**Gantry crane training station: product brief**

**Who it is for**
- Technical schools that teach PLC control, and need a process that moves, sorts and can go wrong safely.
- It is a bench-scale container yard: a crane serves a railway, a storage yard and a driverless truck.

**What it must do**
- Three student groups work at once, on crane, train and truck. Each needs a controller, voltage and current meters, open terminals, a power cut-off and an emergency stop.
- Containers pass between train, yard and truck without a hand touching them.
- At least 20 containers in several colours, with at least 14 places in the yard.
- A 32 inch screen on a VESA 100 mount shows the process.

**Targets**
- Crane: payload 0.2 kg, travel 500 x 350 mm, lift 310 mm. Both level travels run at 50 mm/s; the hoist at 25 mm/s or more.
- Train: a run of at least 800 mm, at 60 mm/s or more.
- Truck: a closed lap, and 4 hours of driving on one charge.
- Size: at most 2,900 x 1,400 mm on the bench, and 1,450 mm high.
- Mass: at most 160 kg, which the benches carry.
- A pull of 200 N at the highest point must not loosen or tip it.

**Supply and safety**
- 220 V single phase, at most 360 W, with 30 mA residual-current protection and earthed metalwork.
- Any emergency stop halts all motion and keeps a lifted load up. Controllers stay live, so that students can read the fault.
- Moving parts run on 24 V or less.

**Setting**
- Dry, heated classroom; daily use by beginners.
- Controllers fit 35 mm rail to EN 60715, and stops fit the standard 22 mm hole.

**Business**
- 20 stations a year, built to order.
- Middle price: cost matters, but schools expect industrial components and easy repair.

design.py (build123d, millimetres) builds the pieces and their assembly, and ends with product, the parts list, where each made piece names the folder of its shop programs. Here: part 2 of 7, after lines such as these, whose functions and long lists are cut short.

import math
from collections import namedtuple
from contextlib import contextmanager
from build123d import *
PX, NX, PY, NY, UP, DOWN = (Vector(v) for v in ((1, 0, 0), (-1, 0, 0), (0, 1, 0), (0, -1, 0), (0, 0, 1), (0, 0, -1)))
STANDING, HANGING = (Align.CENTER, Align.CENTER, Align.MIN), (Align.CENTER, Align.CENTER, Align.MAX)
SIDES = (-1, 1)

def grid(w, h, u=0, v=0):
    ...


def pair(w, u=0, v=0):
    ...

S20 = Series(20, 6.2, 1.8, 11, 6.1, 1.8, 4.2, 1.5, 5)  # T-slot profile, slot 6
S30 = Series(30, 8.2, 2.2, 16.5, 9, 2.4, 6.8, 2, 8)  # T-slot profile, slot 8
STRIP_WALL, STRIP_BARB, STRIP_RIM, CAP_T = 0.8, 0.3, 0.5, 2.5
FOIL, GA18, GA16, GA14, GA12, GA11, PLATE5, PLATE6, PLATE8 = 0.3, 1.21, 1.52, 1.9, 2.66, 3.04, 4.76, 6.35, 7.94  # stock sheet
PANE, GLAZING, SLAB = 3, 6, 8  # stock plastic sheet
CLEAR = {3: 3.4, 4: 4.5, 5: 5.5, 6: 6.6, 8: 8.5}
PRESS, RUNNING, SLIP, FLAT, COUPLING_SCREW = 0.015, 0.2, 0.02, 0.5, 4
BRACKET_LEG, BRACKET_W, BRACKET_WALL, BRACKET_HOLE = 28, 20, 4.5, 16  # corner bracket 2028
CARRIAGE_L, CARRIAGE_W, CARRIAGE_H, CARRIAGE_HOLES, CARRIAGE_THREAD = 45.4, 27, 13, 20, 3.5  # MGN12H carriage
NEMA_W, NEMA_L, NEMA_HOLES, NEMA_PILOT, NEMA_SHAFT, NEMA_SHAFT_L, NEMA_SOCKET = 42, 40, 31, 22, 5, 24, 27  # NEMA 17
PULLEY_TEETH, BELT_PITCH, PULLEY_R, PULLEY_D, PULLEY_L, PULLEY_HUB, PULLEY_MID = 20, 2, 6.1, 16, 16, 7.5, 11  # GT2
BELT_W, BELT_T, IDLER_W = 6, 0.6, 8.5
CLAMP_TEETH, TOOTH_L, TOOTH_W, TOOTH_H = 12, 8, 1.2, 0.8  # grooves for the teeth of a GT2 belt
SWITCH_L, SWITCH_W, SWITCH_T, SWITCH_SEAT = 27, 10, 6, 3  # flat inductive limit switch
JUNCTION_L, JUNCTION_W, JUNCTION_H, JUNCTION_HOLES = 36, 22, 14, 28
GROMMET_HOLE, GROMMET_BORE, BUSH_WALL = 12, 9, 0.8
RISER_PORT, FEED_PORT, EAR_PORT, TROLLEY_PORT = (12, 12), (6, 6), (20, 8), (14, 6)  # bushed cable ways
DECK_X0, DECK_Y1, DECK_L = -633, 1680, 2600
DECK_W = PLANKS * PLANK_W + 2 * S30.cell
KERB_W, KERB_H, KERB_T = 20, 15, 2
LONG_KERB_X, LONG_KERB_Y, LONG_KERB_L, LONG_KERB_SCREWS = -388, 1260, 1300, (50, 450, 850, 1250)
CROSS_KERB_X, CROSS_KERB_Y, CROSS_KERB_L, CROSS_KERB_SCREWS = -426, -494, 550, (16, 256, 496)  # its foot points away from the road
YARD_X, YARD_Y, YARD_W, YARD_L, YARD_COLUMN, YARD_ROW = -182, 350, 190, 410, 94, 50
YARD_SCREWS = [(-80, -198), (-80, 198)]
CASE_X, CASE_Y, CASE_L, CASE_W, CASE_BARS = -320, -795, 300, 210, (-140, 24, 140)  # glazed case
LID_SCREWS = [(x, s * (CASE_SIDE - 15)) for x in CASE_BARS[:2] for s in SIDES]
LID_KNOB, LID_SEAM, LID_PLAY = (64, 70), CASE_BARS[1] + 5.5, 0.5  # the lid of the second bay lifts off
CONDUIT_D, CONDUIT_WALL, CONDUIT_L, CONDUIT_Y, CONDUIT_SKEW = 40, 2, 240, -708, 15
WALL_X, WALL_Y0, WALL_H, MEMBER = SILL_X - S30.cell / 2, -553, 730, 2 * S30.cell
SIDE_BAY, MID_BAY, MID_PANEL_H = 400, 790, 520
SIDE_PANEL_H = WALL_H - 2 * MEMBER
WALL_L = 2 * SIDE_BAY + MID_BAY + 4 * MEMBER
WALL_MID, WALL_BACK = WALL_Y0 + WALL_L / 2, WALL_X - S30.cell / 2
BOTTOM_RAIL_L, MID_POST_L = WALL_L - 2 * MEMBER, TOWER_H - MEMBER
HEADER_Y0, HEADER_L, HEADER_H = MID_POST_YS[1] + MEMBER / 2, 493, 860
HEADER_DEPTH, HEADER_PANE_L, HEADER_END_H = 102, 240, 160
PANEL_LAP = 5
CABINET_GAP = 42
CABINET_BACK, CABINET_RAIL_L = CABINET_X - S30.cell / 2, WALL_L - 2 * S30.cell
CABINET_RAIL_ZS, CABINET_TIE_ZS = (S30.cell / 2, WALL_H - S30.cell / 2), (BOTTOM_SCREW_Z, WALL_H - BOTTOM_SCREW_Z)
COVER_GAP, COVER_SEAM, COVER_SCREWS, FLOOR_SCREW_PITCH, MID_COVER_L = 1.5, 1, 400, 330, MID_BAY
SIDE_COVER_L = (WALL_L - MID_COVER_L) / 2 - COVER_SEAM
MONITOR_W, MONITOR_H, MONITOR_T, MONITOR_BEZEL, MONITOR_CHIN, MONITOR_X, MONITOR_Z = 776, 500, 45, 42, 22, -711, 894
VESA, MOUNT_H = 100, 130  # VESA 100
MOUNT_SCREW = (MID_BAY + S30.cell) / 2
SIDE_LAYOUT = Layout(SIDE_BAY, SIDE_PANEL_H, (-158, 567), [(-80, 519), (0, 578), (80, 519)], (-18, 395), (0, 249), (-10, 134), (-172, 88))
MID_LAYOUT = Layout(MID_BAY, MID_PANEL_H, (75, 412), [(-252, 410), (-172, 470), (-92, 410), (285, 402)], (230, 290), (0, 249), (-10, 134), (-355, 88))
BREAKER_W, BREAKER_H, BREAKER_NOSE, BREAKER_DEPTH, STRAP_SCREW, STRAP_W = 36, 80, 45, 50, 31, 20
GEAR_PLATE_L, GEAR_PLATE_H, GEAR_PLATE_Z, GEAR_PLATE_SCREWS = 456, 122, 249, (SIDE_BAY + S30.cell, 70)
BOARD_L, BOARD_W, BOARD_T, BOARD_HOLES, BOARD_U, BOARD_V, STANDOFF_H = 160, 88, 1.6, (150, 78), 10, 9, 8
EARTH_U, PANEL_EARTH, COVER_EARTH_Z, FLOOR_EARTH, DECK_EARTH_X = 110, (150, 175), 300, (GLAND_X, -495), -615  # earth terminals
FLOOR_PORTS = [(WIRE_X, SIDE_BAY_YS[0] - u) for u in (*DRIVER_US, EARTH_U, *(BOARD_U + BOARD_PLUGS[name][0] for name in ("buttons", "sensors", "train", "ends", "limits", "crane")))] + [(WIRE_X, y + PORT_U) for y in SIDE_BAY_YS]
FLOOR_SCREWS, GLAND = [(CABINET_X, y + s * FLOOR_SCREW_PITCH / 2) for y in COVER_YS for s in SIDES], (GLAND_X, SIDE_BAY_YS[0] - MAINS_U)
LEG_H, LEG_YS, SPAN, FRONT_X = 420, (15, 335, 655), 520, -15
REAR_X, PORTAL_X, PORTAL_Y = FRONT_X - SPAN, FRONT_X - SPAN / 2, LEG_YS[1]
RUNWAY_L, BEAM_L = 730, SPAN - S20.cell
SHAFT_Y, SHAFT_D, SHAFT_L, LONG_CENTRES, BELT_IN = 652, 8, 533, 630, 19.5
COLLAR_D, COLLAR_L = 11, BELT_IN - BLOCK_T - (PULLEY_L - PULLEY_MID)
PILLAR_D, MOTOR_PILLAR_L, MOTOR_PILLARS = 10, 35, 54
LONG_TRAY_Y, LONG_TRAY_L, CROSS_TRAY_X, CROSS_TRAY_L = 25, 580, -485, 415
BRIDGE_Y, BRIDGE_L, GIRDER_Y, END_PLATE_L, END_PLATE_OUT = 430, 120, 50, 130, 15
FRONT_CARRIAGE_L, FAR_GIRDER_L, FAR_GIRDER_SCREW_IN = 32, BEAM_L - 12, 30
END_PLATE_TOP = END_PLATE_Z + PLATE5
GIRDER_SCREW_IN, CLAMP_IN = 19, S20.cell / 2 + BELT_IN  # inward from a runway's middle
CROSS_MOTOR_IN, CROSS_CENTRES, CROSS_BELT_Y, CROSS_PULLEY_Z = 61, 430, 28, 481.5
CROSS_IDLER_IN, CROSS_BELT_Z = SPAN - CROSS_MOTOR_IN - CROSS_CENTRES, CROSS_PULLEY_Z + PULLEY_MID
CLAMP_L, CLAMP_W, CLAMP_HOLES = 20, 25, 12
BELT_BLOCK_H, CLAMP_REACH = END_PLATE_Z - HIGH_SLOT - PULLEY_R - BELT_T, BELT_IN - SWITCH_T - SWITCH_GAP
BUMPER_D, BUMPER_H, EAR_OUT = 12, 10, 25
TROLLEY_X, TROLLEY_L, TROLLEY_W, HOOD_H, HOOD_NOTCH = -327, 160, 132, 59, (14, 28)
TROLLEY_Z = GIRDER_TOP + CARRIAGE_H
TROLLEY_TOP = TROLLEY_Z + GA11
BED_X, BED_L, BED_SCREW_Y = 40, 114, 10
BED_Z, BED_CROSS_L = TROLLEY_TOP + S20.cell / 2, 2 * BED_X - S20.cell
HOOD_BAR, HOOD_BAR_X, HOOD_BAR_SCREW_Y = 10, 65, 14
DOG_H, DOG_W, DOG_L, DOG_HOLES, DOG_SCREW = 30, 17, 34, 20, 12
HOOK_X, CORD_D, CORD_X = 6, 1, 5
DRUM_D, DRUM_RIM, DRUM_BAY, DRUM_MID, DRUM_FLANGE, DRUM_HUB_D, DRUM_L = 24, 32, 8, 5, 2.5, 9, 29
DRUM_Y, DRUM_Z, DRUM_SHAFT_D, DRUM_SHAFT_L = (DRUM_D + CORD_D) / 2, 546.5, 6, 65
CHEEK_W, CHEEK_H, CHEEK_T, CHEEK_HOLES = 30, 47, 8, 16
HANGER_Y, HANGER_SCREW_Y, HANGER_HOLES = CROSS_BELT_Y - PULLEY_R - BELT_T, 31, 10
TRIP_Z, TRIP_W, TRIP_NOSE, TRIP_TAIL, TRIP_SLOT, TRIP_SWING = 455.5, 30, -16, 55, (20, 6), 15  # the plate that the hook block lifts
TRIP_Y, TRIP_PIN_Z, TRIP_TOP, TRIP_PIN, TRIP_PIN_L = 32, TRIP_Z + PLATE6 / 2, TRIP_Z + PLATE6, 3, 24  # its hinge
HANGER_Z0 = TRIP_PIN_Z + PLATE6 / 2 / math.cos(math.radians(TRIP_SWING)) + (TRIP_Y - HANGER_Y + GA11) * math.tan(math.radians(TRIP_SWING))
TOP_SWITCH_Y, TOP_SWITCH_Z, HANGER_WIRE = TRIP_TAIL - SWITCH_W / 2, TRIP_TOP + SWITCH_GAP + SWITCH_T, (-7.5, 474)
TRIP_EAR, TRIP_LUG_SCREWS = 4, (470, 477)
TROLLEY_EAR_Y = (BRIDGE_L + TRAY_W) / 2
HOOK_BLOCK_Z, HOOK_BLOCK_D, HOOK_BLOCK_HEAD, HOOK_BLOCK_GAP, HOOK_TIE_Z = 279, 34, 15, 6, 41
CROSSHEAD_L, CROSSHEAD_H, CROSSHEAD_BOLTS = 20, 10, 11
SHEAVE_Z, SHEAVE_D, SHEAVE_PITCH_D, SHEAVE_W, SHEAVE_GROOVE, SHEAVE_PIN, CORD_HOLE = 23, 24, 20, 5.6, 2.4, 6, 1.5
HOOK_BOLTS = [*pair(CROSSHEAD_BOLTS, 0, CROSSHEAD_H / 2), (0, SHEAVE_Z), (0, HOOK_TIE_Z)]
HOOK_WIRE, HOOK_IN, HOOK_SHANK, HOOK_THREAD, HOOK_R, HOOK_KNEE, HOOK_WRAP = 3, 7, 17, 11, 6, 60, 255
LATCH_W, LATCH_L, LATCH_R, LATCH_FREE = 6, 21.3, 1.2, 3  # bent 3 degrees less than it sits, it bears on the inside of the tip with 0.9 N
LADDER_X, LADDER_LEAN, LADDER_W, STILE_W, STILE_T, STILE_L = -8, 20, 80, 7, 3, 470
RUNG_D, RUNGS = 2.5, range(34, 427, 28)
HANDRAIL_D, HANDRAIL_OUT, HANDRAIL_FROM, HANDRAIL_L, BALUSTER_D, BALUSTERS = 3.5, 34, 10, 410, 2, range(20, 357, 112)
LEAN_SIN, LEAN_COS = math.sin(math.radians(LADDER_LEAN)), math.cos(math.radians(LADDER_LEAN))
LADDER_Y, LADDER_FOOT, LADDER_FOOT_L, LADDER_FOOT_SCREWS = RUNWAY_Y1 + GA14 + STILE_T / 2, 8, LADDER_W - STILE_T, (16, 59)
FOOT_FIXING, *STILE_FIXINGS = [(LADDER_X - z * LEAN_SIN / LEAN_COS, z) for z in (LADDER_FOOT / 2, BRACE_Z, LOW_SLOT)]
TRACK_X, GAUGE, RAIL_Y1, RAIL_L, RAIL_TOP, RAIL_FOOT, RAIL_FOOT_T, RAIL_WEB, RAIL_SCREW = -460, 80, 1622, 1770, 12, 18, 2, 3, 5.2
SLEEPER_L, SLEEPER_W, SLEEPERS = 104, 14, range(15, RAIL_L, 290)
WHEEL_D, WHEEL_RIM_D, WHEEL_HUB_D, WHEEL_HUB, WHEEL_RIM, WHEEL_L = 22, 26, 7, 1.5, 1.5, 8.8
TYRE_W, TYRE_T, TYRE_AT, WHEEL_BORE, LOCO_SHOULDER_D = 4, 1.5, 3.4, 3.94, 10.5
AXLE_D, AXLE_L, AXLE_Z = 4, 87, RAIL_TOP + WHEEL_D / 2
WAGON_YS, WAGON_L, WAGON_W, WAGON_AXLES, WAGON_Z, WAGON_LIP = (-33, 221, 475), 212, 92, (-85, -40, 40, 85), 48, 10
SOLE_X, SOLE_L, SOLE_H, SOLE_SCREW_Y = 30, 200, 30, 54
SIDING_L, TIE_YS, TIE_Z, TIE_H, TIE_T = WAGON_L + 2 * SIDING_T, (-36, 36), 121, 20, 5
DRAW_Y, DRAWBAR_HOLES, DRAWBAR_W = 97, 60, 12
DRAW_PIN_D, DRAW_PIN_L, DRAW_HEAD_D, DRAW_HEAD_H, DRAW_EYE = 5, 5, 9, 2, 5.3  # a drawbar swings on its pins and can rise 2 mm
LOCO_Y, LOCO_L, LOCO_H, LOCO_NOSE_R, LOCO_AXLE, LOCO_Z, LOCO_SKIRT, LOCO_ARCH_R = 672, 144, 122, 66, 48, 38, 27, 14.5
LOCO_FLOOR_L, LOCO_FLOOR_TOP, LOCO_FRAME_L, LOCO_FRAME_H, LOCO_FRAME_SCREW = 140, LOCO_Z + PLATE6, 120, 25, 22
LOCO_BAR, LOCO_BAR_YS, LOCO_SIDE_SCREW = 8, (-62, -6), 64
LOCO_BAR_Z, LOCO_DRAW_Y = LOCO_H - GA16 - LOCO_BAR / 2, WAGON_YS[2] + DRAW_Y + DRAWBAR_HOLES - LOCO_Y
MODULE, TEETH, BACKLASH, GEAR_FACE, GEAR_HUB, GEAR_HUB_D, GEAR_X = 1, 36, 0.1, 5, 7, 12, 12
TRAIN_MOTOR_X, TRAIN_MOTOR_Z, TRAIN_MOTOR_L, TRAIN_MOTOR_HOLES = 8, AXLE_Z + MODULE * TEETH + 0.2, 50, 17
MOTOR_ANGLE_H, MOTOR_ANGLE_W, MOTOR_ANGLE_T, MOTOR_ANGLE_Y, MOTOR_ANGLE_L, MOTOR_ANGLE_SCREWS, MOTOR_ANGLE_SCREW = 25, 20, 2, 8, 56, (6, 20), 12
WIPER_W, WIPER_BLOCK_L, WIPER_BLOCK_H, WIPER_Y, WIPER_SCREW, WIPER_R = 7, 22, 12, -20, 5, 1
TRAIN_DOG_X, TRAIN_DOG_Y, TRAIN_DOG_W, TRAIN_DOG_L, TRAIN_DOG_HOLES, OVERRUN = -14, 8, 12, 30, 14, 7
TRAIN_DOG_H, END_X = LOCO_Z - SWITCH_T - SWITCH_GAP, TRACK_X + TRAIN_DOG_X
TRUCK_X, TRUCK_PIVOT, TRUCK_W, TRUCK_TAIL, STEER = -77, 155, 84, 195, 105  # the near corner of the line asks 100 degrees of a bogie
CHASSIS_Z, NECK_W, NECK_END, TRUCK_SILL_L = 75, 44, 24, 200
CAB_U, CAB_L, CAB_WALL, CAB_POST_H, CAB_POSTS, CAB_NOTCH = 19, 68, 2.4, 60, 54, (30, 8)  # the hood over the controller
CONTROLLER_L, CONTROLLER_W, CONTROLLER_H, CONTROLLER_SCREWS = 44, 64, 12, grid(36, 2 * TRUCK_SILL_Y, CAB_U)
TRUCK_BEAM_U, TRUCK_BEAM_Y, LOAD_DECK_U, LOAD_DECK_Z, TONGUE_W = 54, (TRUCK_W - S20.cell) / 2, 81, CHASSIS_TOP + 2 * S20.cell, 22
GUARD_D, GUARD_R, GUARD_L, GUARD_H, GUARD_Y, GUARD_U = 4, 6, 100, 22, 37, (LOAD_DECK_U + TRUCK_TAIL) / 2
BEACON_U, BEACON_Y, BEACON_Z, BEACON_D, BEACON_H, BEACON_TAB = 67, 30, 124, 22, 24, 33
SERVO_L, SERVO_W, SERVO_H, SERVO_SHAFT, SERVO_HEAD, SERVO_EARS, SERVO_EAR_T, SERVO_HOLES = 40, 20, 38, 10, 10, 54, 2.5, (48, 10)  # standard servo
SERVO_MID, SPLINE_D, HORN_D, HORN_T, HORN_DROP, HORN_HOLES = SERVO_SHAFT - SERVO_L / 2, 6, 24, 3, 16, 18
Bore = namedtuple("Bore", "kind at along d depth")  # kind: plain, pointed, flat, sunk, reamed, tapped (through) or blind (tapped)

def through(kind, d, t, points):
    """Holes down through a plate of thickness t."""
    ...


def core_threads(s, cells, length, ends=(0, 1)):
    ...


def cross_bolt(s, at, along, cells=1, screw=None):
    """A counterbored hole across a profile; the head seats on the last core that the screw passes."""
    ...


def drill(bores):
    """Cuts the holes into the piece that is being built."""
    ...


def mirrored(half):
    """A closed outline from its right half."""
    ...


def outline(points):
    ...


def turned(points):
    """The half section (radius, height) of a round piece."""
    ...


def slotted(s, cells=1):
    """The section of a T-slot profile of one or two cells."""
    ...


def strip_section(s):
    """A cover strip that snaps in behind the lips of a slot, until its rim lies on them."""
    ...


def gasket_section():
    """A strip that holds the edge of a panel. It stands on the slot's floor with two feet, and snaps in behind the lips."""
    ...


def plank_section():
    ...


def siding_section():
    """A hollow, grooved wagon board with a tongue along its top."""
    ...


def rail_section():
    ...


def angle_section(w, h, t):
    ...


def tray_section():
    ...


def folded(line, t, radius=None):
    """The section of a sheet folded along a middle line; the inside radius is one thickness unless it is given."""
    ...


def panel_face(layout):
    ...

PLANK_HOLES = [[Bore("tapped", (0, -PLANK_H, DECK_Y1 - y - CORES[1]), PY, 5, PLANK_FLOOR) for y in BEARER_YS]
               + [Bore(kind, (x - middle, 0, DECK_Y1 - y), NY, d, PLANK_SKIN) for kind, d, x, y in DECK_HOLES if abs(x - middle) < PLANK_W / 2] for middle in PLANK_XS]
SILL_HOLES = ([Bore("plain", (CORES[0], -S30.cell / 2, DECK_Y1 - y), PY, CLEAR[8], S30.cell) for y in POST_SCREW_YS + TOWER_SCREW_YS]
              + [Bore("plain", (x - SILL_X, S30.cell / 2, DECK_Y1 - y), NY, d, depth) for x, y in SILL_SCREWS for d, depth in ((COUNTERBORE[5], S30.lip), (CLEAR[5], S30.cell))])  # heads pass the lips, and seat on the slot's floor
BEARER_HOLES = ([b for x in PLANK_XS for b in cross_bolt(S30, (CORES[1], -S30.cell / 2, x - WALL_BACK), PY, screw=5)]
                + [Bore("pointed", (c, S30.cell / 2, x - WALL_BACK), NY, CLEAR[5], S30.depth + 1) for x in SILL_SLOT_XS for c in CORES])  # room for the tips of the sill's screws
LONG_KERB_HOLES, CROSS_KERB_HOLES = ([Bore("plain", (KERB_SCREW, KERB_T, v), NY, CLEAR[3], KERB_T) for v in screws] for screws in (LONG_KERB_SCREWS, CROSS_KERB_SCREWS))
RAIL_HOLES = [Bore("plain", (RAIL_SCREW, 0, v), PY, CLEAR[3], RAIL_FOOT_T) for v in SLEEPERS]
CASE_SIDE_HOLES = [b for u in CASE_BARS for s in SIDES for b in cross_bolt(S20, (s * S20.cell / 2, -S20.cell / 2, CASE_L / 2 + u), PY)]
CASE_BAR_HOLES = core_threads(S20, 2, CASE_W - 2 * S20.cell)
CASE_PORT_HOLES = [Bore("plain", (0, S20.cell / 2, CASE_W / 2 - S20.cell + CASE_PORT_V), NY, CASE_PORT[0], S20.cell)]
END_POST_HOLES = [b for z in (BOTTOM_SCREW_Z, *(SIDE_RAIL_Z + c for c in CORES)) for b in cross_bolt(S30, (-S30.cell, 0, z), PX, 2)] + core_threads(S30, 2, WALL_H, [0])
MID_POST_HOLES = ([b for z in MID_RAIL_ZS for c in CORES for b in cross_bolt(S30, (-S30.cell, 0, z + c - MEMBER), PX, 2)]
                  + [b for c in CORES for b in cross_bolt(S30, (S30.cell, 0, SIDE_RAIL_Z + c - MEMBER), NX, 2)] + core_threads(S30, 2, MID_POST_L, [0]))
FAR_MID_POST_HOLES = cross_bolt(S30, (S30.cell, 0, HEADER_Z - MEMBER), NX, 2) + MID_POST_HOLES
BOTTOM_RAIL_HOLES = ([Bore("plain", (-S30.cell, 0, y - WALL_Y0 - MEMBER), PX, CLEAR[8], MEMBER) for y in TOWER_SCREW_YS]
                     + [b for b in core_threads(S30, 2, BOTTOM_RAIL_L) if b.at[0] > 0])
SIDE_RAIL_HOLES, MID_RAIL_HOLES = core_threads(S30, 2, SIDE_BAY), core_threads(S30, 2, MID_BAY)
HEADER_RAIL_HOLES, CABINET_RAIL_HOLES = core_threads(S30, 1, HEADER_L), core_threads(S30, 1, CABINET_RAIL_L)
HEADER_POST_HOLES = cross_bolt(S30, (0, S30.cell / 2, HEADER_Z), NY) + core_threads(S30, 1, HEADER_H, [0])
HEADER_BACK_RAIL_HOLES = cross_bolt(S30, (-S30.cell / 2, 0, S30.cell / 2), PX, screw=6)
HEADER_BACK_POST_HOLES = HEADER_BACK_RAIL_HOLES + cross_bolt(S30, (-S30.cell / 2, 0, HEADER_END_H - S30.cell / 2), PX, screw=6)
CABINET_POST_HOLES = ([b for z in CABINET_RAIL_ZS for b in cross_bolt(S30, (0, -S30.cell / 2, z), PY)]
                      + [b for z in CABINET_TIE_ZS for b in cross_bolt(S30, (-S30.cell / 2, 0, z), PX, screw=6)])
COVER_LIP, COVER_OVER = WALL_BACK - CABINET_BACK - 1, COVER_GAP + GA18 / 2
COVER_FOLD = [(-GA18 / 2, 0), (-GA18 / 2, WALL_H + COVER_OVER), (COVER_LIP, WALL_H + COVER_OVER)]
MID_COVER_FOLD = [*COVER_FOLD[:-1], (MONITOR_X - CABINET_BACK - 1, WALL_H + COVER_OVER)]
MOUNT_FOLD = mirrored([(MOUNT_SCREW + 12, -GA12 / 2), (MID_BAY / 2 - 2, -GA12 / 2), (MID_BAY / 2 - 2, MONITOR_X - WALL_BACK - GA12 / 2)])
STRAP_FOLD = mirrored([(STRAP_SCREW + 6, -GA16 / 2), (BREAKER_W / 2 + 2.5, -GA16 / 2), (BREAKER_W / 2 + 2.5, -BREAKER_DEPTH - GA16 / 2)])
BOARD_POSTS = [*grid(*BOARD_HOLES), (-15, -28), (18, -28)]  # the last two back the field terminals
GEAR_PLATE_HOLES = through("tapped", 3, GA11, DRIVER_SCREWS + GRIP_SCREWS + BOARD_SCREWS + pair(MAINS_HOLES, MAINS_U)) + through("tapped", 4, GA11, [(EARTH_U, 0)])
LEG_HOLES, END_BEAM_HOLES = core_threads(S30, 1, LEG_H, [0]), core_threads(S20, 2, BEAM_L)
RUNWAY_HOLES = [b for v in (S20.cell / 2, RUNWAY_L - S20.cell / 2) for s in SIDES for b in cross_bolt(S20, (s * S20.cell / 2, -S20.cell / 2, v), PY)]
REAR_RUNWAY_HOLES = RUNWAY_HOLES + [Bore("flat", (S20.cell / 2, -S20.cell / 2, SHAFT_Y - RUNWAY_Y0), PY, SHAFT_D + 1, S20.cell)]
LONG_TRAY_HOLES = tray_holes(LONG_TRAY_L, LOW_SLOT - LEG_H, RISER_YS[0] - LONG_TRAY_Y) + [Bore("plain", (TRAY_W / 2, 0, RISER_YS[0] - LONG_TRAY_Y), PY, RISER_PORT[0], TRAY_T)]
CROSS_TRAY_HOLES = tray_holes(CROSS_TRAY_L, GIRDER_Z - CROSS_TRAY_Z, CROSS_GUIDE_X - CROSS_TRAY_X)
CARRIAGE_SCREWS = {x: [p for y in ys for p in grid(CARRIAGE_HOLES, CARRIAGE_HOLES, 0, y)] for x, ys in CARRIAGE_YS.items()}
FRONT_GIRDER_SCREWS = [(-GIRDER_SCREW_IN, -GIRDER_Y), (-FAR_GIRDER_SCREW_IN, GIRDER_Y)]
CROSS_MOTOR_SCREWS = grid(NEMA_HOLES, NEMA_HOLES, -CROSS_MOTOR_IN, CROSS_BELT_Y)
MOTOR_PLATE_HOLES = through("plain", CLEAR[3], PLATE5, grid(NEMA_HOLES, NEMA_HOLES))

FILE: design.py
MOTOR_END_HOLES = (through("sunk", CLEAR[3], PLATE5, CARRIAGE_SCREWS[FRONT_X] + CROSS_MOTOR_SCREWS) + through("plain", CLEAR[3], PLATE5, pair(CLAMP_HOLES, -CLAMP_IN))
                   + through("plain", CLEAR[5], PLATE5, FRONT_GIRDER_SCREWS))
IDLER_END_HOLES = (through("sunk", CLEAR[3], PLATE5, CARRIAGE_SCREWS[REAR_X]) + through("plain", CLEAR[3], PLATE5, pair(CLAMP_HOLES, CLAMP_IN) + [(-EAR_OUT, s * JUNCTION_HOLES / 2) for s in SIDES])
                   + through("plain", CLEAR[5], PLATE5, [(GIRDER_SCREW_IN, s * GIRDER_Y) for s in SIDES]))
GIRDER_HOLES, BED_CROSS_HOLES = core_threads(S20, 1, BEAM_L), core_threads(S20, 1, BED_CROSS_L)
FAR_GIRDER_HOLES, FRONT_CARRIAGE_HOLES = core_threads(S20, 1, FAR_GIRDER_L, [0]), cross_bolt(S20, (-S20.cell / 2, 0, S20.cell / 2), PX)
END_CARRIAGE_HOLES, BED_SIDE_HOLES = ([b for v in (S20.cell / 2, length - S20.cell / 2) for b in cross_bolt(S20, (-S20.cell / 2, 0, v), PX)] for length in (BRIDGE_L, BED_L))
BELT_BLOCK_HOLES = through("plain", CLEAR[3], BELT_BLOCK_H, pair(CLAMP_HOLES))
BRIDGE_CLAMP_HOLES, TROLLEY_CLAMP_HOLES = (through("tapped", 3, t, pair(CLAMP_HOLES)) for t in (PLATE8, GA11))

TROLLEY_SCREWS = [p for s in SIDES for p in grid(CARRIAGE_HOLES, CARRIAGE_HOLES, 0, s * GIRDER_Y)]
HOOD_BAR_SCREWS, HOOD_BAR_L = grid(2 * HOOD_BAR_X, 2 * HOOD_BAR_SCREW_Y), TROLLEY_W - 2 * PANE
CHEEK_SCREWS, BED_SCREWS = grid(DRUM_L + CHEEK_T, CHEEK_HOLES, HOOK_X, DRUM_Y), grid(2 * BED_X, 2 * BED_SCREW_Y)
TROLLEY_PORTS = [(0, TROLLEY_EAR_Y), (HOOK_X, DRUM_Y + 1)]
TROLLEY_PLATE_HOLES = through("sunk", CLEAR[3], GA11, TROLLEY_SCREWS)
HOOD_BAR_HOLES = ([Bore("blind", (0, 0, 0), UP, 3, 8), Bore("blind", (0, 0, HOOD_BAR_L), DOWN, 3, 8)]
                  + [Bore("tapped", (0, -HOOD_BAR / 2, HOOD_BAR_L / 2 + s * HOOD_BAR_SCREW_Y), PY, 3, HOOD_BAR) for s in SIDES])
DOG_FOLD = [(DOG_H, GA11 / 2), (GA11 / 2, GA11 / 2), (GA11 / 2, DOG_W)]
DOG_SCREW_HOLES = [Bore("tapped", (0, DOG_SCREW, (DOG_L + s * DOG_HOLES) / 2), PX, 3, GA11) for s in SIDES]
HANGER_FOLD = [(HANGER_Y - GA11 / 2, HANGER_Z0 - TROLLEY_Z), (HANGER_Y - GA11 / 2, -GA11 / 2), (HANGER_SCREW_Y + 4.5, -GA11 / 2)]
HANGER_SCREW_HOLES = ([Bore("tapped", (HANGER_SCREW_Y, 0, (CLAMP_W + s * HANGER_HOLES) / 2), NY, 3, GA11) for s in SIDES]
                      + [Bore("plain", (HANGER_Y - GA11, z - TROLLEY_Z, CLAMP_W / 2), PX, CLEAR[3], GA11) for z in (*[CROSS_BELT_Z + s * CLAMP_HOLES / 2 for s in SIDES], *TRIP_LUG_SCREWS)]
                      + [Bore("plain", (HANGER_Y - GA11, HANGER_WIRE[1] - TROLLEY_Z, CLAMP_W / 2 + HANGER_WIRE[0]), PX, FEED_PORT[0], GA11)])
TRIP_PLATE_HOLES = [Bore("plain", (s * TRIP_W / 2, TRIP_Y, PLATE6 / 2), NX * s, TRIP_PIN + 0.1, TRIP_W / 2 - 2) for s in SIDES]
TRIP_LUG_HOLES = (through("reamed", TRIP_PIN, PLATE8, [(TRIP_Y, TRIP_PIN_Z)]) + [Bore("blind", (HANGER_Y, z, PLATE8 / 2), PX, 3, 8) for z in TRIP_LUG_SCREWS]
                  + [Bore("tapped", (TOP_SWITCH_Y, TOP_SWITCH_Z, PLATE8 / 2), PY, 3, SWITCH_T)])
CHEEK_SEAT = (0, DRUM_Z - TROLLEY_TOP)
CHEEK_FOOT_HOLES = [Bore("blind", (s * CHEEK_HOLES / 2, 0, CHEEK_T / 2), PY, 4, 9) for s in SIDES]
DRUM_HOLES = [Bore("tapped", (0, DRUM_RIM / 2, 0), NY, 3, DRUM_RIM / 2 - 2),
              *[Bore("plain", (DRUM_D / 2 + 1.5, 0, s * (DRUM_MID / 2 + DRUM_BAY + DRUM_FLANGE)), DOWN * s, CORD_HOLE, DRUM_FLANGE) for s in SIDES]]  # set screw and cord anchors
CROSSHEAD_HOLES = [Bore("tapped", (0, 0, 0), UP, HOOK_WIRE, CROSSHEAD_H), *[Bore("plain", (u, -HOOK_BLOCK_GAP / 2, z), PY, CLEAR[3], HOOK_BLOCK_GAP) for u, z in HOOK_BOLTS[:2]]]
LATCH_X = (HOOK_R - HOOK_WIRE / 2) * math.cos(math.radians(HOOK_WRAP - HOOK_KNEE - 180)) - FOIL / 2
LATCH_FOLD = [(LATCH_X, -LATCH_L), (LATCH_X, -FOIL / 2), (-3.5, -FOIL / 2)]

STILE_HOLES = ([Bore("reamed", (0, STILE_T / 2, v), NY, RUNG_D, STILE_T) for v in RUNGS] + [Bore("reamed", (STILE_W / 2, 0, v), NX, BALUSTER_D, STILE_W) for v in BALUSTERS]
               + [Bore("plain", (0, STILE_T / 2, z / LEAN_COS), NY, CLEAR[3], STILE_T) for x, z in (FOOT_FIXING, *STILE_FIXINGS)])
HANDRAIL_HOLES = [Bore("reamed", (HANDRAIL_D / 2, 0, v - HANDRAIL_FROM), NX, BALUSTER_D, HANDRAIL_D) for v in BALUSTERS]
LADDER_FOOT_HOLES = ([Bore("blind", (0, 0, 0), UP, 3, 8), Bore("blind", (0, 0, LADDER_FOOT_L), DOWN, 3, 8)]
                     + [Bore("plain", (0, LADDER_FOOT / 2, v), NY, CLEAR[3], LADDER_FOOT) for v in LADDER_FOOT_SCREWS])

WAGON_FOLD = mirrored([((WAGON_W - GA16) / 2, GA16 - WAGON_LIP), ((WAGON_W - GA16) / 2, GA16 / 2)])
SOLE_HOLES = through("plain", AXLE_D + RUNNING, SLAB, [(v, AXLE_Z) for v in WAGON_AXLES]) + [Bore("blind", (s * SOLE_SCREW_Y, WAGON_Z, SLAB / 2), NY, 3, 10) for s in SIDES]
SERVO_SCREWS = grid(*SERVO_HOLES, SERVO_MID)
CHASSIS_HOLES = through("tapped", 3, GA11, [(s * (TRUCK_PIVOT + u), v) for s in SIDES for u, v in SERVO_SCREWS] + CONTROLLER_SCREWS + pair(CAB_POSTS, CAB_U))
LOAD_DECK_HOLES = (through("reamed", GUARD_D + SLIP, GA11, grid(GUARD_L, 2 * GUARD_Y, GUARD_U))
                   + through("tapped", 3, GA11, [(BEACON_U, 5)]) + through("plain", 5, GA11, [(BEACON_U, -5)]))
BEACON_FOLD = [((TRUCK_W + GA16) / 2, BEACON_Z - BEACON_TAB), ((TRUCK_W + GA16) / 2, BEACON_Z - GA16 / 2), (BEACON_Y - 7, BEACON_Z - GA16 / 2)]
DRAWBAR_EYES = through("plain", DRAW_EYE, GA11, pair(DRAWBAR_HOLES))
TRAIN_DOG_SCREWS = [(TRAIN_DOG_X, TRAIN_DOG_Y + s * TRAIN_DOG_HOLES / 2) for s in SIDES]
TRAIN_DOG_THREADS = [Bore("blind", (0, s * TRAIN_DOG_HOLES / 2, TRAIN_DOG_H), DOWN, 3, 7) for s in SIDES]
LOCO_SEATS = pair(2 * LOCO_AXLE, 0, AXLE_Z - LOCO_Z)
LOCO_FRAME_HOLES = [Bore("blind", (s * LOCO_FRAME_SCREW, 0, SLAB / 2), NY, 3, 8) for s in SIDES]
LOCO_FRAME_SCREWS, WIPER_BLOCK_SCREWS = grid(2 * SOLE_X, 2 * LOCO_FRAME_SCREW), pair(GAUGE, 0, WIPER_Y - WIPER_SCREW)
LOCO_MOTOR_SCREWS = [(TRAIN_MOTOR_X + MOTOR_ANGLE_T - MOTOR_ANGLE_SCREW, MOTOR_ANGLE_Y + v) for v in MOTOR_ANGLE_SCREWS]
LOCO_FLOOR_HOLES = (through("tapped", 3, PLATE6, LOCO_MOTOR_SCREWS) + through("plain", CLEAR[3], PLATE6, [*LOCO_FRAME_SCREWS, *WIPER_BLOCK_SCREWS, *TRAIN_DOG_SCREWS, (0, LOCO_DRAW_Y)]) + through("plain", FEED_PORT[0], PLATE6, pair(GAUGE))
                    + [Bore("blind", (u, v, PLATE6 / 2), NX if u > 0 else PX, 3, 7) for u, v in grid(WAGON_W, 2 * LOCO_SIDE_SCREW)])
LOCO_SIDE_SCREWS = pair(2 * LOCO_SIDE_SCREW, 0, LOCO_Z + PLATE6 / 2) + [(v, LOCO_BAR_Z) for v in LOCO_BAR_YS]
LOCO_BAR_HOLES = [Bore("blind", (0, 0, 0), UP, 3, 8), Bore("blind", (0, 0, WAGON_W), DOWN, 3, 8), Bore("tapped", (0, LOCO_BAR / 2, WAGON_W / 2), NY, 3, LOCO_BAR)]
ROOF_FOLD = [(-LOCO_L / 2, LOCO_H - GA16 / 2), ((LOCO_L - GA16) / 2, LOCO_H - GA16 / 2), ((LOCO_L - GA16) / 2, LOCO_SKIRT)]
MOTOR_ANGLE_HOLES = ([Bore("plain", (0, TRAIN_MOTOR_Z - LOCO_FLOOR_TOP, LOCO_AXLE - MOTOR_ANGLE_Y + k * TRAIN_MOTOR_HOLES / 2), PX, CLEAR[3] if k else 7.1, MOTOR_ANGLE_T) for k in (-1, 0, 1)]
                     + [Bore("plain", (MOTOR_ANGLE_SCREW, 0, v), PY, CLEAR[3], MOTOR_ANGLE_T) for v in MOTOR_ANGLE_SCREWS])
GEAR_HOLES = [Bore("tapped", (0, GEAR_HUB_D / 2, GEAR_HUB / 2), NY, 3, GEAR_HUB_D / 2 - 1)]
WIPER_BLOCK_HOLES = [Bore("tapped", (0, WIPER_BLOCK_H / 2, WIPER_BLOCK_L / 2 + s * WIPER_SCREW), NY, 3, WIPER_BLOCK_H) for s in SIDES]
WIPER_DROP = LOCO_Z - WIPER_BLOCK_H - RAIL_TOP
WIPER_FOLD = [(-5, -FOIL / 2), (7, -FOIL / 2), (35, FOIL / 2 - WIPER_DROP - 0.12), (40, 2 - WIPER_DROP)]

# Half sections of the turned pieces, as (radius, height) from the bottom up
LEAD = 0.3
WHEEL_BACK = [(WHEEL_HUB_D / 2, 0), (WHEEL_HUB_D / 2, WHEEL_HUB), (WHEEL_RIM_D / 2, WHEEL_HUB), (WHEEL_RIM_D / 2, WHEEL_HUB + WHEEL_RIM - LEAD), (WHEEL_RIM_D / 2 - LEAD, WHEEL_HUB + WHEEL_RIM)]
WHEEL_OUTLINE, DRIVER_OUTLINE = (WHEEL_BACK + [(r, WHEEL_HUB + WHEEL_RIM), (r, WHEEL_L - LEAD), (r - LEAD, WHEEL_L)] for r in (WHEEL_D / 2, WHEEL_D / 2 - 0.5))
TYRE_GROOVE = (WHEEL_D / 2 - TYRE_T, TYRE_AT, TYRE_AT + TYRE_W)
DRIVING_WHEEL_HOLES = [Bore("tapped", (0, TYRE_GROOVE[0], TYRE_AT + TYRE_W / 2), NY, 3, TYRE_GROOVE[0] - 1)]  # set screw under the tyre
DRUM_END = DRUM_MID / 2 + DRUM_BAY + DRUM_FLANGE
DRUM_OUTLINE = [(DRUM_HUB_D / 2, -DRUM_L / 2), (DRUM_HUB_D / 2, -DRUM_END), (DRUM_RIM / 2, -DRUM_END), (DRUM_RIM / 2, DRUM_END), (DRUM_HUB_D / 2, DRUM_END), (DRUM_HUB_D / 2, DRUM_L / 2)]
DRUM_BAYS = [(DRUM_D / 2, z, z + DRUM_BAY) for z in (DRUM_MID / 2, -DRUM_MID / 2 - DRUM_BAY)]
GEAR_OUTLINE = [(GEAR_HUB_D / 2 - LEAD, 0), (GEAR_HUB_D / 2, LEAD), (GEAR_HUB_D / 2, GEAR_HUB), (MODULE * (TEETH / 2 + 1), GEAR_HUB), (MODULE * (TEETH / 2 + 1), GEAR_HUB + GEAR_FACE)]
SHAFT_COLLAR = (COLLAR_D, SHAFT_D + 0.1, COLLAR_L)  # sleeves: outside, bore, length
MOTOR_PILLAR = (PILLAR_D, 5.3, MOTOR_PILLAR_L)
LONG_IDLER_PILLAR = (PILLAR_D, 5.3, BELT_IN - IDLER_W / 2)
CROSS_IDLER_PILLAR = (PILLAR_D, 5.3, CROSS_BELT_Z - IDLER_W / 2 - END_PLATE_TOP)
DRAW_PILLAR = (8, CLEAR[3], WAGON_Z - LOCO_Z)
HOOK_SPACER = (SHEAVE_PIN - 0.06, 3.2, HOOK_BLOCK_GAP)
SHEAVE_OUTLINE = [(SHEAVE_D / 2, 0), (SHEAVE_D / 2, SHEAVE_W - LEAD), (SHEAVE_D / 2 - LEAD, SHEAVE_W)]
SHEAVE_BAY = ((SHEAVE_PITCH_D - CORD_D) / 2, (SHEAVE_W - SHEAVE_GROOVE) / 2, (SHEAVE_W + SHEAVE_GROOVE) / 2)
DRAW_PIN_OUTLINE = [(DRAW_HEAD_D / 2 - LEAD, -DRAW_HEAD_H), (DRAW_HEAD_D / 2, LEAD - DRAW_HEAD_H), (DRAW_HEAD_D / 2, 0), (DRAW_PIN_D / 2, 0), (DRAW_PIN_D / 2, DRAW_PIN_L - LEAD), (DRAW_PIN_D / 2 - LEAD, DRAW_PIN_L)]
DRAW_PIN_HOLES = [Bore("tapped", (0, 0, DRAW_PIN_L), DOWN, 3, DRAW_PIN_L + DRAW_HEAD_H)]


def bored(points, bore):
    """Closes a half section with a bore that has a lead-in at both ends."""
    r, z0, z1 = bore / 2, points[0][1], points[-1][1]
    return turned([*points, (r + LEAD, z1), (r, z1 - LEAD), (r, z0 + LEAD), (r + LEAD, z0)])


def sleeve_outline(d, length):
    return [(d / 2, 0), (d / 2, length - LEAD), (d / 2 - LEAD, length)]


def sleeve_section(d, bore, length):
    return bored(sleeve_outline(d, length), bore)


def groove_section(r, z0, z1):
    return turned([(r, z0), (2 * r, z0), (2 * r, z1), (r, z1)])


# ================================================================ pieces cut from profile and bar, each along its z
def make_deck_plank():
    with BuildPart() as plank:
        extrude(plank_section(), DECK_L)
        drill(PLANK_HOLES[4])
    return plank.part


def make_rear_leg_plank():
    with BuildPart() as plank:
        extrude(plank_section(), DECK_L)
        drill(PLANK_HOLES[0])
    return plank.part


def make_track_plank():
    with BuildPart() as plank:
        extrude(plank_section(), DECK_L)
        drill(PLANK_HOLES[1])
    return plank.part


def make_kerb_plank():
    with BuildPart() as plank:
        extrude(plank_section(), DECK_L)
        drill(PLANK_HOLES[2])
    return plank.part


def make_yard_plank():
    with BuildPart() as plank:
        extrude(plank_section(), DECK_L)
        drill(PLANK_HOLES[3])
    return plank.part


def make_front_leg_plank():
    with BuildPart() as plank:
        extrude(plank_section(), DECK_L)
        drill(PLANK_HOLES[5])
    return plank.part


def make_front_plank():
    with BuildPart() as plank:
        extrude(plank_section(), DECK_L)
        drill(PLANK_HOLES[8])
    return plank.part

def make_bearer():
    with BuildPart() as bearer:
        extrude(slotted(S30, 2), DECK_W)
        drill(BEARER_HOLES)
    return bearer.part


def make_sill():
    with BuildPart() as sill:
        extrude(slotted(S30, 2), DECK_L)
        drill(SILL_HOLES)
    return sill.part


def make_end_rail():
    with BuildPart() as rail:
        extrude(slotted(S30), DECK_W)
    return rail.part


def make_long_kerb():
    with BuildPart() as kerb:
        extrude(angle_section(KERB_W, KERB_H, KERB_T), LONG_KERB_L)
        drill(LONG_KERB_HOLES)
    return kerb.part


def make_cross_kerb():
    with BuildPart() as kerb:
        extrude(angle_section(KERB_W, KERB_H, KERB_T), CROSS_KERB_L)
        drill(CROSS_KERB_HOLES)
    return kerb.part


def make_track_rail():
    with BuildPart() as rail:
        extrude(rail_section(), RAIL_L)
        drill(RAIL_HOLES)
    return rail.part


def make_case_side():
    with BuildPart() as side:
        extrude(slotted(S20, 2), CASE_L)
        drill(CASE_SIDE_HOLES)
    return side.part


def make_case_bar():
    with BuildPart() as bar:
        extrude(slotted(S20, 2), CASE_W - 2 * S20.cell)
        drill(CASE_BAR_HOLES)
    return bar.part


def make_case_port_bar():
    with BuildPart() as bar:
        add(make_case_bar())
        drill(CASE_PORT_HOLES)
    return bar.part


def make_conduit():
    """Brings the cable of modem and charger across the deck; it is mitred against the case."""
    with BuildPart() as conduit:
        with BuildSketch(Plane.XY.offset(CONDUIT_L)):
            Circle(CONDUIT_D / 2)
            Circle(CONDUIT_D / 2 - CONDUIT_WALL, mode=Mode.SUBTRACT)
        extrude(amount=-CONDUIT_L - CONDUIT_D)
        split(bisect_by=Plane.XY.rotated((0, -CONDUIT_SKEW, 0)))
    return conduit.part


def make_end_post():
    with BuildPart() as post:
        extrude(slotted(S30, 2), WALL_H)
        drill(END_POST_HOLES)
    return post.part


def make_near_tower_post():
    with BuildPart() as post:
        extrude(slotted(S30, 2), MID_POST_L)
        drill(MID_POST_HOLES)
    return post.part


def make_far_tower_post():
    with BuildPart() as post:
        extrude(slotted(S30, 2), MID_POST_L)
        drill(FAR_MID_POST_HOLES)
    return post.part


def make_bottom_rail():
    with BuildPart() as rail:
        extrude(slotted(S30, 2), BOTTOM_RAIL_L)
        drill(BOTTOM_RAIL_HOLES)
    return rail.part


def make_side_bay_rail():
    with BuildPart() as rail:
        extrude(slotted(S30, 2), SIDE_BAY)
        drill(SIDE_RAIL_HOLES)
    return rail.part


def make_middle_bay_rail():
    with BuildPart() as rail:
        extrude(slotted(S30, 2), MID_BAY)
        drill(MID_RAIL_HOLES)
    return rail.part


def make_header_post():
    with BuildPart() as post:
        extrude(slotted(S30), HEADER_H)
        drill(HEADER_POST_HOLES)
    return post.part


def make_header_rail():
    with BuildPart() as rail:
        extrude(slotted(S30), HEADER_L)
        drill(HEADER_RAIL_HOLES)
    return rail.part


def make_header_back_rail():
    with BuildPart() as rail:
        extrude(slotted(S30), HEADER_L + S30.cell)
        drill(HEADER_BACK_RAIL_HOLES)
    return rail.part


def make_header_back_post():
    with BuildPart() as post:
        extrude(slotted(S30), HEADER_END_H)
        drill(HEADER_BACK_POST_HOLES)
    return post.part


def make_header_tie():
    with BuildPart() as tie:
        extrude(slotted(S30), HEADER_DEPTH)
    return tie.part


def make_cabinet_post():
    with BuildPart() as post:
        extrude(slotted(S30), WALL_H)
        drill(CABINET_POST_HOLES)
    return post.part


def make_cabinet_rail():
    with BuildPart() as rail:
        extrude(slotted(S30), CABINET_RAIL_L)
        drill(CABINET_RAIL_HOLES)
    return rail.part


def make_cabinet_tie():
    with BuildPart() as tie:
        extrude(slotted(S30, 2), CABINET_GAP)
    return tie.part


def make_end_post_strip():
    with BuildPart() as strip:
        extrude(strip_section(S30), WALL_H)
    return strip.part


def make_tower_post_strip():
    with BuildPart() as strip:
        extrude(strip_section(S30), MID_POST_L)
    return strip.part


def make_bottom_rail_strip():
    with BuildPart() as strip:
        extrude(strip_section(S30), BOTTOM_RAIL_L)
    return strip.part


def make_side_bay_strip():
    with BuildPart() as strip:
        extrude(strip_section(S30), SIDE_BAY)
    return strip.part


def make_middle_bay_strip():
    with BuildPart() as strip:
        extrude(strip_section(S30), MID_BAY)
    return strip.part


def make_leg_strip():
    with BuildPart() as strip:
        extrude(strip_section(S30), LEG_H - BRACKET_LEG)
    return strip.part


def make_leg_side_strip():
    with BuildPart() as strip:
        extrude(strip_section(S30), LEG_H)
    return strip.part


def make_beam_strip():
    with BuildPart() as strip:
        extrude(strip_section(S20), BEAM_L)
    return strip.part


def make_bed_strip():
    with BuildPart() as strip:
        extrude(strip_section(S20), BED_CROSS_L)
    return strip.part


def make_side_level_edging():
    with BuildPart() as edging:
        extrude(gasket_section(), SIDE_BAY)
    return edging.part


def make_side_upright_edging():
    with BuildPart() as edging:
        extrude(gasket_section(), SIDE_PANEL_H)
    return edging.part


def make_middle_level_edging():
    with BuildPart() as edging:
        extrude(gasket_section(), MID_BAY)
    return edging.part


def make_middle_upright_edging():
    with BuildPart() as edging:
        extrude(gasket_section(), MID_PANEL_H)
    return edging.part


def make_leg():
    with BuildPart() as leg:
        extrude(slotted(S30), LEG_H)
        drill(LEG_HOLES)
    return leg.part


def make_front_runway():
    with BuildPart() as runway:
        extrude(slotted(S20, 2), RUNWAY_L)
        drill(RUNWAY_HOLES)
    return runway.part


def make_rear_runway():
    with BuildPart() as runway:
        extrude(slotted(S20, 2), RUNWAY_L)
        drill(REAR_RUNWAY_HOLES)
    return runway.part


def make_end_beam():
    with BuildPart() as beam:
        extrude(slotted(S20, 2), BEAM_L)
        drill(END_BEAM_HOLES)
    return beam.part


def make_long_tray():
    with BuildPart() as tray:
        extrude(tray_section(), LONG_TRAY_L)
        drill(LONG_TRAY_HOLES)
    return tray.part


def make_cross_tray():
    with BuildPart() as tray:
        extrude(tray_section(), CROSS_TRAY_L)
        drill(CROSS_TRAY_HOLES)
    return tray.part


def make_girder():
    with BuildPart() as girder:
        extrude(slotted(S20), BEAM_L)
        drill(GIRDER_HOLES)
    return girder.part


def make_end_carriage():
    with BuildPart() as carriage:
        extrude(slotted(S20), BRIDGE_L)
        drill(END_CARRIAGE_HOLES)
    return carriage.part


def make_far_girder():
    with BuildPart() as girder:
        extrude(slotted(S20), FAR_GIRDER_L)
        drill(FAR_GIRDER_HOLES)
    return girder.part


def make_front_end_carriage():
    with BuildPart() as carriage:
        extrude(slotted(S20), FRONT_CARRIAGE_L)
        drill(FRONT_CARRIAGE_HOLES)
    return carriage.part


def make_bed_side_bar():
    with BuildPart() as bar:
        extrude(slotted(S20), BED_L)
        drill(BED_SIDE_HOLES)
    return bar.part


def make_bed_cross_bar():
    with BuildPart() as bar:
        extrude(slotted(S20), BED_CROSS_L)
        drill(BED_CROSS_HOLES)
    return bar.part


def make_side_board():
    with BuildPart() as board:
        extrude(siding_section(), SIDING_L)
    return board.part


def make_end_board():
    with BuildPart() as board:
        extrude(siding_section(), WAGON_W)
    return board.part


def make_motor_angle():
    with BuildPart() as angle:
        extrude(angle_section(MOTOR_ANGLE_W, MOTOR_ANGLE_H, MOTOR_ANGLE_T), MOTOR_ANGLE_L)
        drill(MOTOR_ANGLE_HOLES)
    return angle.part


def make_belt_block():
    with BuildPart() as block:
        with BuildSketch():
            Rectangle(CLAMP_L, CLAMP_W)
        extrude(amount=BELT_BLOCK_H)
        drill(BELT_BLOCK_HOLES)
    return block.part


def make_hood_bar():
    with BuildPart() as bar:
        with BuildSketch():
            Rectangle(HOOD_BAR, HOOD_BAR)
        extrude(amount=HOOD_BAR_L)
        drill(HOOD_BAR_HOLES)
    return bar.part


def make_body_tie():
    with BuildPart() as tie:
        with BuildSketch():
            Rectangle(TIE_T, TIE_H)
        extrude(amount=WAGON_W)
    return tie.part


def make_roof_bar():
    with BuildPart() as bar:
        with BuildSketch():
            Rectangle(LOCO_BAR, LOCO_BAR)
        extrude(amount=WAGON_W)
        drill(LOCO_BAR_HOLES)
    return bar.part


def make_wiper_block():
    with BuildPart() as block:
        with BuildSketch():
            Rectangle(SLAB, WIPER_BLOCK_H)
        extrude(amount=WIPER_BLOCK_L)
        drill(WIPER_BLOCK_HOLES)
    return block.part


def make_train_dog():
    """Hangs under the locomotive: it trips the switch at each end of the run, and meets the buffer beyond it."""
    with BuildPart() as dog:
        with BuildSketch():
            Rectangle(TRAIN_DOG_W, TRAIN_DOG_L)
        extrude(amount=TRAIN_DOG_H)
        drill(TRAIN_DOG_THREADS)
    return dog.part


def make_crosshead():
    with BuildPart() as crosshead:
        Box(CROSSHEAD_L, HOOK_BLOCK_GAP, CROSSHEAD_H, align=STANDING)
        drill(CROSSHEAD_HOLES)
    return crosshead.part


def make_truck_sill():
    with BuildPart() as sill:
        extrude(slotted(S30), TRUCK_SILL_L)
    return sill.part


def make_truck_beam():
    with BuildPart() as beam:
        extrude(slotted(S20, 2), TRUCK_TAIL - TRUCK_BEAM_U)
    return beam.part


def make_ladder_foot():
    with BuildPart() as foot:
        with BuildSketch():
            Rectangle(LADDER_FOOT, LADDER_FOOT)
        extrude(amount=LADDER_FOOT_L)
        drill(LADDER_FOOT_HOLES)
    return foot.part


def make_handrail():
    with BuildPart() as handrail:
        with BuildSketch():
            Circle(HANDRAIL_D / 2)
        extrude(amount=HANDRAIL_L)
        drill(HANDRAIL_HOLES)
    return handrail.part


def make_rung():
    with BuildPart() as rung:
        with BuildSketch():
            Circle((RUNG_D - SLIP) / 2)
        extrude(amount=LADDER_W + STILE_T)
        chamfer(rung.edges().filter_by(GeomType.CIRCLE), LEAD)
    return rung.part


def make_baluster():
    with BuildPart() as baluster:
        with BuildSketch():
            Circle((BALUSTER_D - SLIP) / 2)
        extrude(amount=HANDRAIL_OUT + (STILE_W + HANDRAIL_D) / 2 - 0.5)
        chamfer(baluster.edges().filter_by(GeomType.CIRCLE), LEAD)
    return baluster.part


def make_cross_shaft():
    with BuildPart() as shaft:
        with BuildSketch():
            Circle(SHAFT_D / 2)
        extrude(amount=SHAFT_L)
        chamfer(shaft.edges().filter_by(GeomType.CIRCLE), LEAD)
    return shaft.part


def make_drum_shaft():
    with BuildPart() as shaft:
        with BuildSketch():
            Circle(DRUM_SHAFT_D / 2)
        extrude(amount=DRUM_SHAFT_L)
        chamfer(shaft.edges().filter_by(GeomType.CIRCLE), LEAD)
    return shaft.part


def make_axle():
    with BuildPart() as axle:
        with BuildSketch():
            Circle(AXLE_D / 2)
        extrude(amount=AXLE_L)
        chamfer(axle.edges().filter_by(GeomType.CIRCLE), LEAD)
    return axle.part


# ================================================================ pieces cut from sheet and plate
def make_sleeper():
    """Insulates the rails, which feed the locomotive."""
    with BuildPart() as sleeper:
        with BuildSketch():
            RectangleRounded(SLEEPER_L, SLEEPER_W, 1)
            with Locations(*pair(GAUGE + 2 * RAIL_SCREW)):
                Circle(CLEAR[3] / 2, mode=Mode.SUBTRACT)
        extrude(amount=PANE)
    return sleeper.part


def make_yard_plate():
    with BuildPart() as plate:
        with BuildSketch():
            RectangleRounded(YARD_W, YARD_L, 2)
            with Locations(*YARD_SCREWS):
                Circle(CLEAR[3] / 2, mode=Mode.SUBTRACT)
        extrude(amount=PANE)
    return plate.part


def make_case_pane():
    with BuildPart() as pane:
        with BuildSketch():
            with Locations((LID_SEAM, 0)):
                RectangleRounded(CASE_L / 2 + LID_SEAM, CASE_W, 2, align=(Align.MAX, Align.CENTER))
            with Locations(*LID_SCREWS):
                Circle(CLEAR[3] / 2, mode=Mode.SUBTRACT)
        extrude(amount=PANE)
    return pane.part


def make_case_lid():
    with BuildPart() as lid:
        with BuildSketch():
            with Locations((CASE_L / 2, 0)):
                RectangleRounded(CASE_L / 2 - LID_SEAM - LID_PLAY, CASE_W, 2, align=(Align.MAX, Align.CENTER))
            with Locations(LID_KNOB):
                Circle(CLEAR[3] / 2, mode=Mode.SUBTRACT)
        extrude(amount=PANE)
    return lid.part


def make_lid_spigot():
    """Cemented under the lid, it drops into the bay and locates it."""
    with BuildPart() as spigot:
        with BuildSketch():
            with Locations((sum(CASE_BARS[1:]) / 2, 0)):
                RectangleRounded(CASE_BARS[2] - CASE_BARS[1] - S20.cell - LID_PLAY, CASE_W - 2 * S20.cell - LID_PLAY, 2)
            with Locations(LID_KNOB):
                Circle(CLEAR[3] / 2, mode=Mode.SUBTRACT)
        extrude(amount=PANE)
    return spigot.part


def make_side_panel():
    with BuildPart() as panel:
        extrude(panel_face(SIDE_LAYOUT), GA16)
    return panel.part


def make_middle_panel():
    with BuildPart() as panel:
        extrude(panel_face(MID_LAYOUT), GA16)
    return panel.part


def make_header_pane():
    with BuildPart() as pane:
        with BuildSketch():
            RectangleRounded(HEADER_PANE_L + S30.depth - 0.5, HEADER_H - WALL_H - S30.cell + S30.depth - 0.5, 2, align=(Align.MAX, Align.MIN))
        extrude(amount=GLAZING)
    return pane.part


def make_header_end_pane():
    with BuildPart() as pane:
        with BuildSketch():
            RectangleRounded(HEADER_DEPTH - 1, HEADER_END_H - 2 * (S30.cell - S30.depth) - 1, 2)
        extrude(amount=GLAZING)
    return pane.part


def make_header_roof():
    with BuildPart() as pane:
        with BuildSketch():
            RectangleRounded(HEADER_DEPTH + 2 * PANEL_LAP, HEADER_L - 1, 2)
        extrude(amount=GLAZING)
    return pane.part


def make_cabinet_pane():
    with BuildPart() as pane:
        with BuildSketch() as face:
            Rectangle(CABINET_GAP + 2 * S30.depth - 1, SIDE_PANEL_H - 1)
            Rectangle(CABINET_GAP - 2, SIDE_PANEL_H + 2 * S30.depth - 0.5)
            fillet(face.vertices(), 2)
        extrude(amount=GLAZING)
    return pane.part


def cover_holes(length):
    return [*[Bore("plain", (0, z, (length + s * COVER_SCREWS) / 2), NX, CLEAR[5], GA18) for s in SIDES for z in CABINET_RAIL_ZS],
            Bore("plain", (0, COVER_EARTH_Z, length / 2 - PANEL_EARTH[0]), NX, CLEAR[4], GA18)]


def make_side_cover():
    """Closes a bay's wiring space at the back and the top, and comes off by four screws with no cable through it."""
    with BuildPart() as cover:
        extrude(folded(COVER_FOLD, GA18), SIDE_COVER_L)
        drill(cover_holes(SIDE_COVER_L))
    return cover.part


def make_middle_cover():
    with BuildPart() as cover:
        extrude(folded(MID_COVER_FOLD, GA18), MID_COVER_L)
        drill(cover_holes(MID_COVER_L))
    return cover.part


def make_cabinet_floor():
    """Stays in place with the cable ports and the hole for an M12 gland."""
    with BuildPart() as floor:
        with BuildSketch():
            with Locations((CABINET_BACK, WALL_MID)):
                RectangleRounded(COVER_LIP, WALL_L, 2, align=(Align.MIN, Align.CENTER))
            for d, points in ((CLEAR[5], FLOOR_SCREWS), (GROMMET_HOLE, FLOOR_PORTS), (12.5, [GLAND]), (CLEAR[4], [FLOOR_EARTH])):
                with Locations(*points):
                    Circle(d / 2, mode=Mode.SUBTRACT)
        extrude(amount=GA16)
    return floor.part


def make_monitor_mount():
    """VESA 100."""
    with BuildPart() as mount:
        extrude(folded(MOUNT_FOLD, GA12), MOUNT_H)
        drill([Bore("plain", (u, MONITOR_X - WALL_BACK, v), NY, CLEAR[4], GA12) for u, v in grid(VESA, VESA, 0, MOUNT_H / 2)])
        drill([Bore("plain", (u, 0, v), NY, CLEAR[5], GA12) for u, v in grid(2 * MOUNT_SCREW, VESA, 0, MOUNT_H / 2)])
    return mount.part


def make_breaker_strap():
    """Holds a breaker's shoulders against the back of its panel."""
    with BuildPart() as strap:
        extrude(folded(STRAP_FOLD, GA16), STRAP_W)
        drill([Bore("plain", (s * STRAP_SCREW, 0, STRAP_W / 2), NY, CLEAR[3], GA16) for s in SIDES])
    return strap.part


def make_gear_plate():
    with BuildPart() as plate:
        with BuildSketch():
            RectangleRounded(GEAR_PLATE_L, GEAR_PLATE_H, 3)
            with Locations(*grid(*GEAR_PLATE_SCREWS)):
                Circle(CLEAR[5] / 2, mode=Mode.SUBTRACT)
        extrude(amount=GA11)
        drill(GEAR_PLATE_HOLES)
    return plate.part


def make_relay_board():
    with BuildPart() as board:
        with BuildSketch():
            Rectangle(BOARD_L, BOARD_W)
            with Locations(*BOARD_POSTS):
                Circle(3.2 / 2, mode=Mode.SUBTRACT)
        extrude(amount=BOARD_T)
    return board.part


def make_motor_plate():
    """NEMA 17 face."""
    with BuildPart() as plate:
        with BuildSketch():
            RectangleRounded(MOTOR_PILLARS + 16, NEMA_W, 4)
            Circle(NEMA_PILOT / 2 + 0.15, mode=Mode.SUBTRACT)
            with Locations(*pair(MOTOR_PILLARS)):
                Circle(CLEAR[5] / 2, mode=Mode.SUBTRACT)
        extrude(amount=PLATE5)
        drill(MOTOR_PLATE_HOLES)
    return plate.part


def make_motor_end_plate():
    """Joins both girders to the one front carriage, and carries the trolley's motor: NEMA 17 face."""
    inner, edge = -CROSS_MOTOR_IN - NEMA_W / 2 - 1, FAR_GIRDER_L + CAP_T - BEAM_L - S20.cell / 2
    near, knee, far = -END_PLATE_L / 2, FRONT_CARRIAGE_L + CAP_T - BRIDGE_L / 2, BRIDGE_L / 2 - 0.5
    with BuildPart() as plate:
        with BuildSketch() as face:
            add(outline([(inner, near), (END_PLATE_OUT, near), (END_PLATE_OUT, knee), (edge, knee + END_PLATE_OUT - edge), (edge, far), (inner, far)]))
            fillet(face.vertices(), 3)
            with Locations((-CROSS_MOTOR_IN, CROSS_BELT_Y)):
                Circle(NEMA_PILOT / 2 + 0.15, mode=Mode.SUBTRACT)
        extrude(amount=PLATE5)
        drill(MOTOR_END_HOLES)
    return plate.part


def make_idler_end_plate():
    """Joins the bridge to its rear carriages; the slot tensions the trolley's belt, the ear takes the junction box."""
    with BuildPart() as plate:
        with BuildSketch() as face:
            with Locations((-END_PLATE_OUT, 0)):
                Rectangle(END_PLATE_OUT + CROSS_IDLER_IN + 13, END_PLATE_L, align=(Align.MIN, Align.CENTER))
                Rectangle(2 * (EAR_OUT - END_PLATE_OUT) + 2, JUNCTION_L + 4, align=(Align.MAX, Align.CENTER))
            fillet(face.vertices(), 3)
            with Locations((CROSS_IDLER_IN, CROSS_BELT_Y)):
                SlotOverall(12, CLEAR[5], mode=Mode.SUBTRACT)
            with Locations((-EAR_OUT, 0)):
                SlotOverall(*EAR_PORT, rotation=90, mode=Mode.SUBTRACT)
        extrude(amount=PLATE5)
        drill(IDLER_END_HOLES)
    return plate.part


def belt_teeth(t):
    """Grooves in the top of a clamp of thickness t, for six teeth of each end of a belt."""
    with BuildSketch(Plane.XY.offset(t)) as grooves:
        with GridLocations(0, BELT_PITCH, 1, CLAMP_TEETH):
            SlotOverall(TOOTH_L, TOOTH_W)
    return grooves.sketch


def make_bridge_belt_clamp():
    """Grips the ends of a belt; the rear one also trips the bridge's limit switches."""
    with BuildPart() as clamp:
        with BuildSketch():
            with Locations((CLAMP_REACH, 0)):
                RectangleRounded(CLAMP_L / 2 + CLAMP_REACH, CLAMP_W, 1.5, align=(Align.MAX, Align.CENTER))
        extrude(amount=PLATE8)
        extrude(belt_teeth(PLATE8), -TOOTH_H, mode=Mode.SUBTRACT)
        drill(BRIDGE_CLAMP_HOLES)
    return clamp.part


def make_trolley_belt_clamp():
    with BuildPart() as clamp:
        with BuildSketch():
            RectangleRounded(CLAMP_L, CLAMP_W, 1.5)
        extrude(amount=GA11)
        extrude(belt_teeth(GA11), -TOOTH_H, mode=Mode.SUBTRACT)
        drill(TROLLEY_CLAMP_HOLES)
    return clamp.part
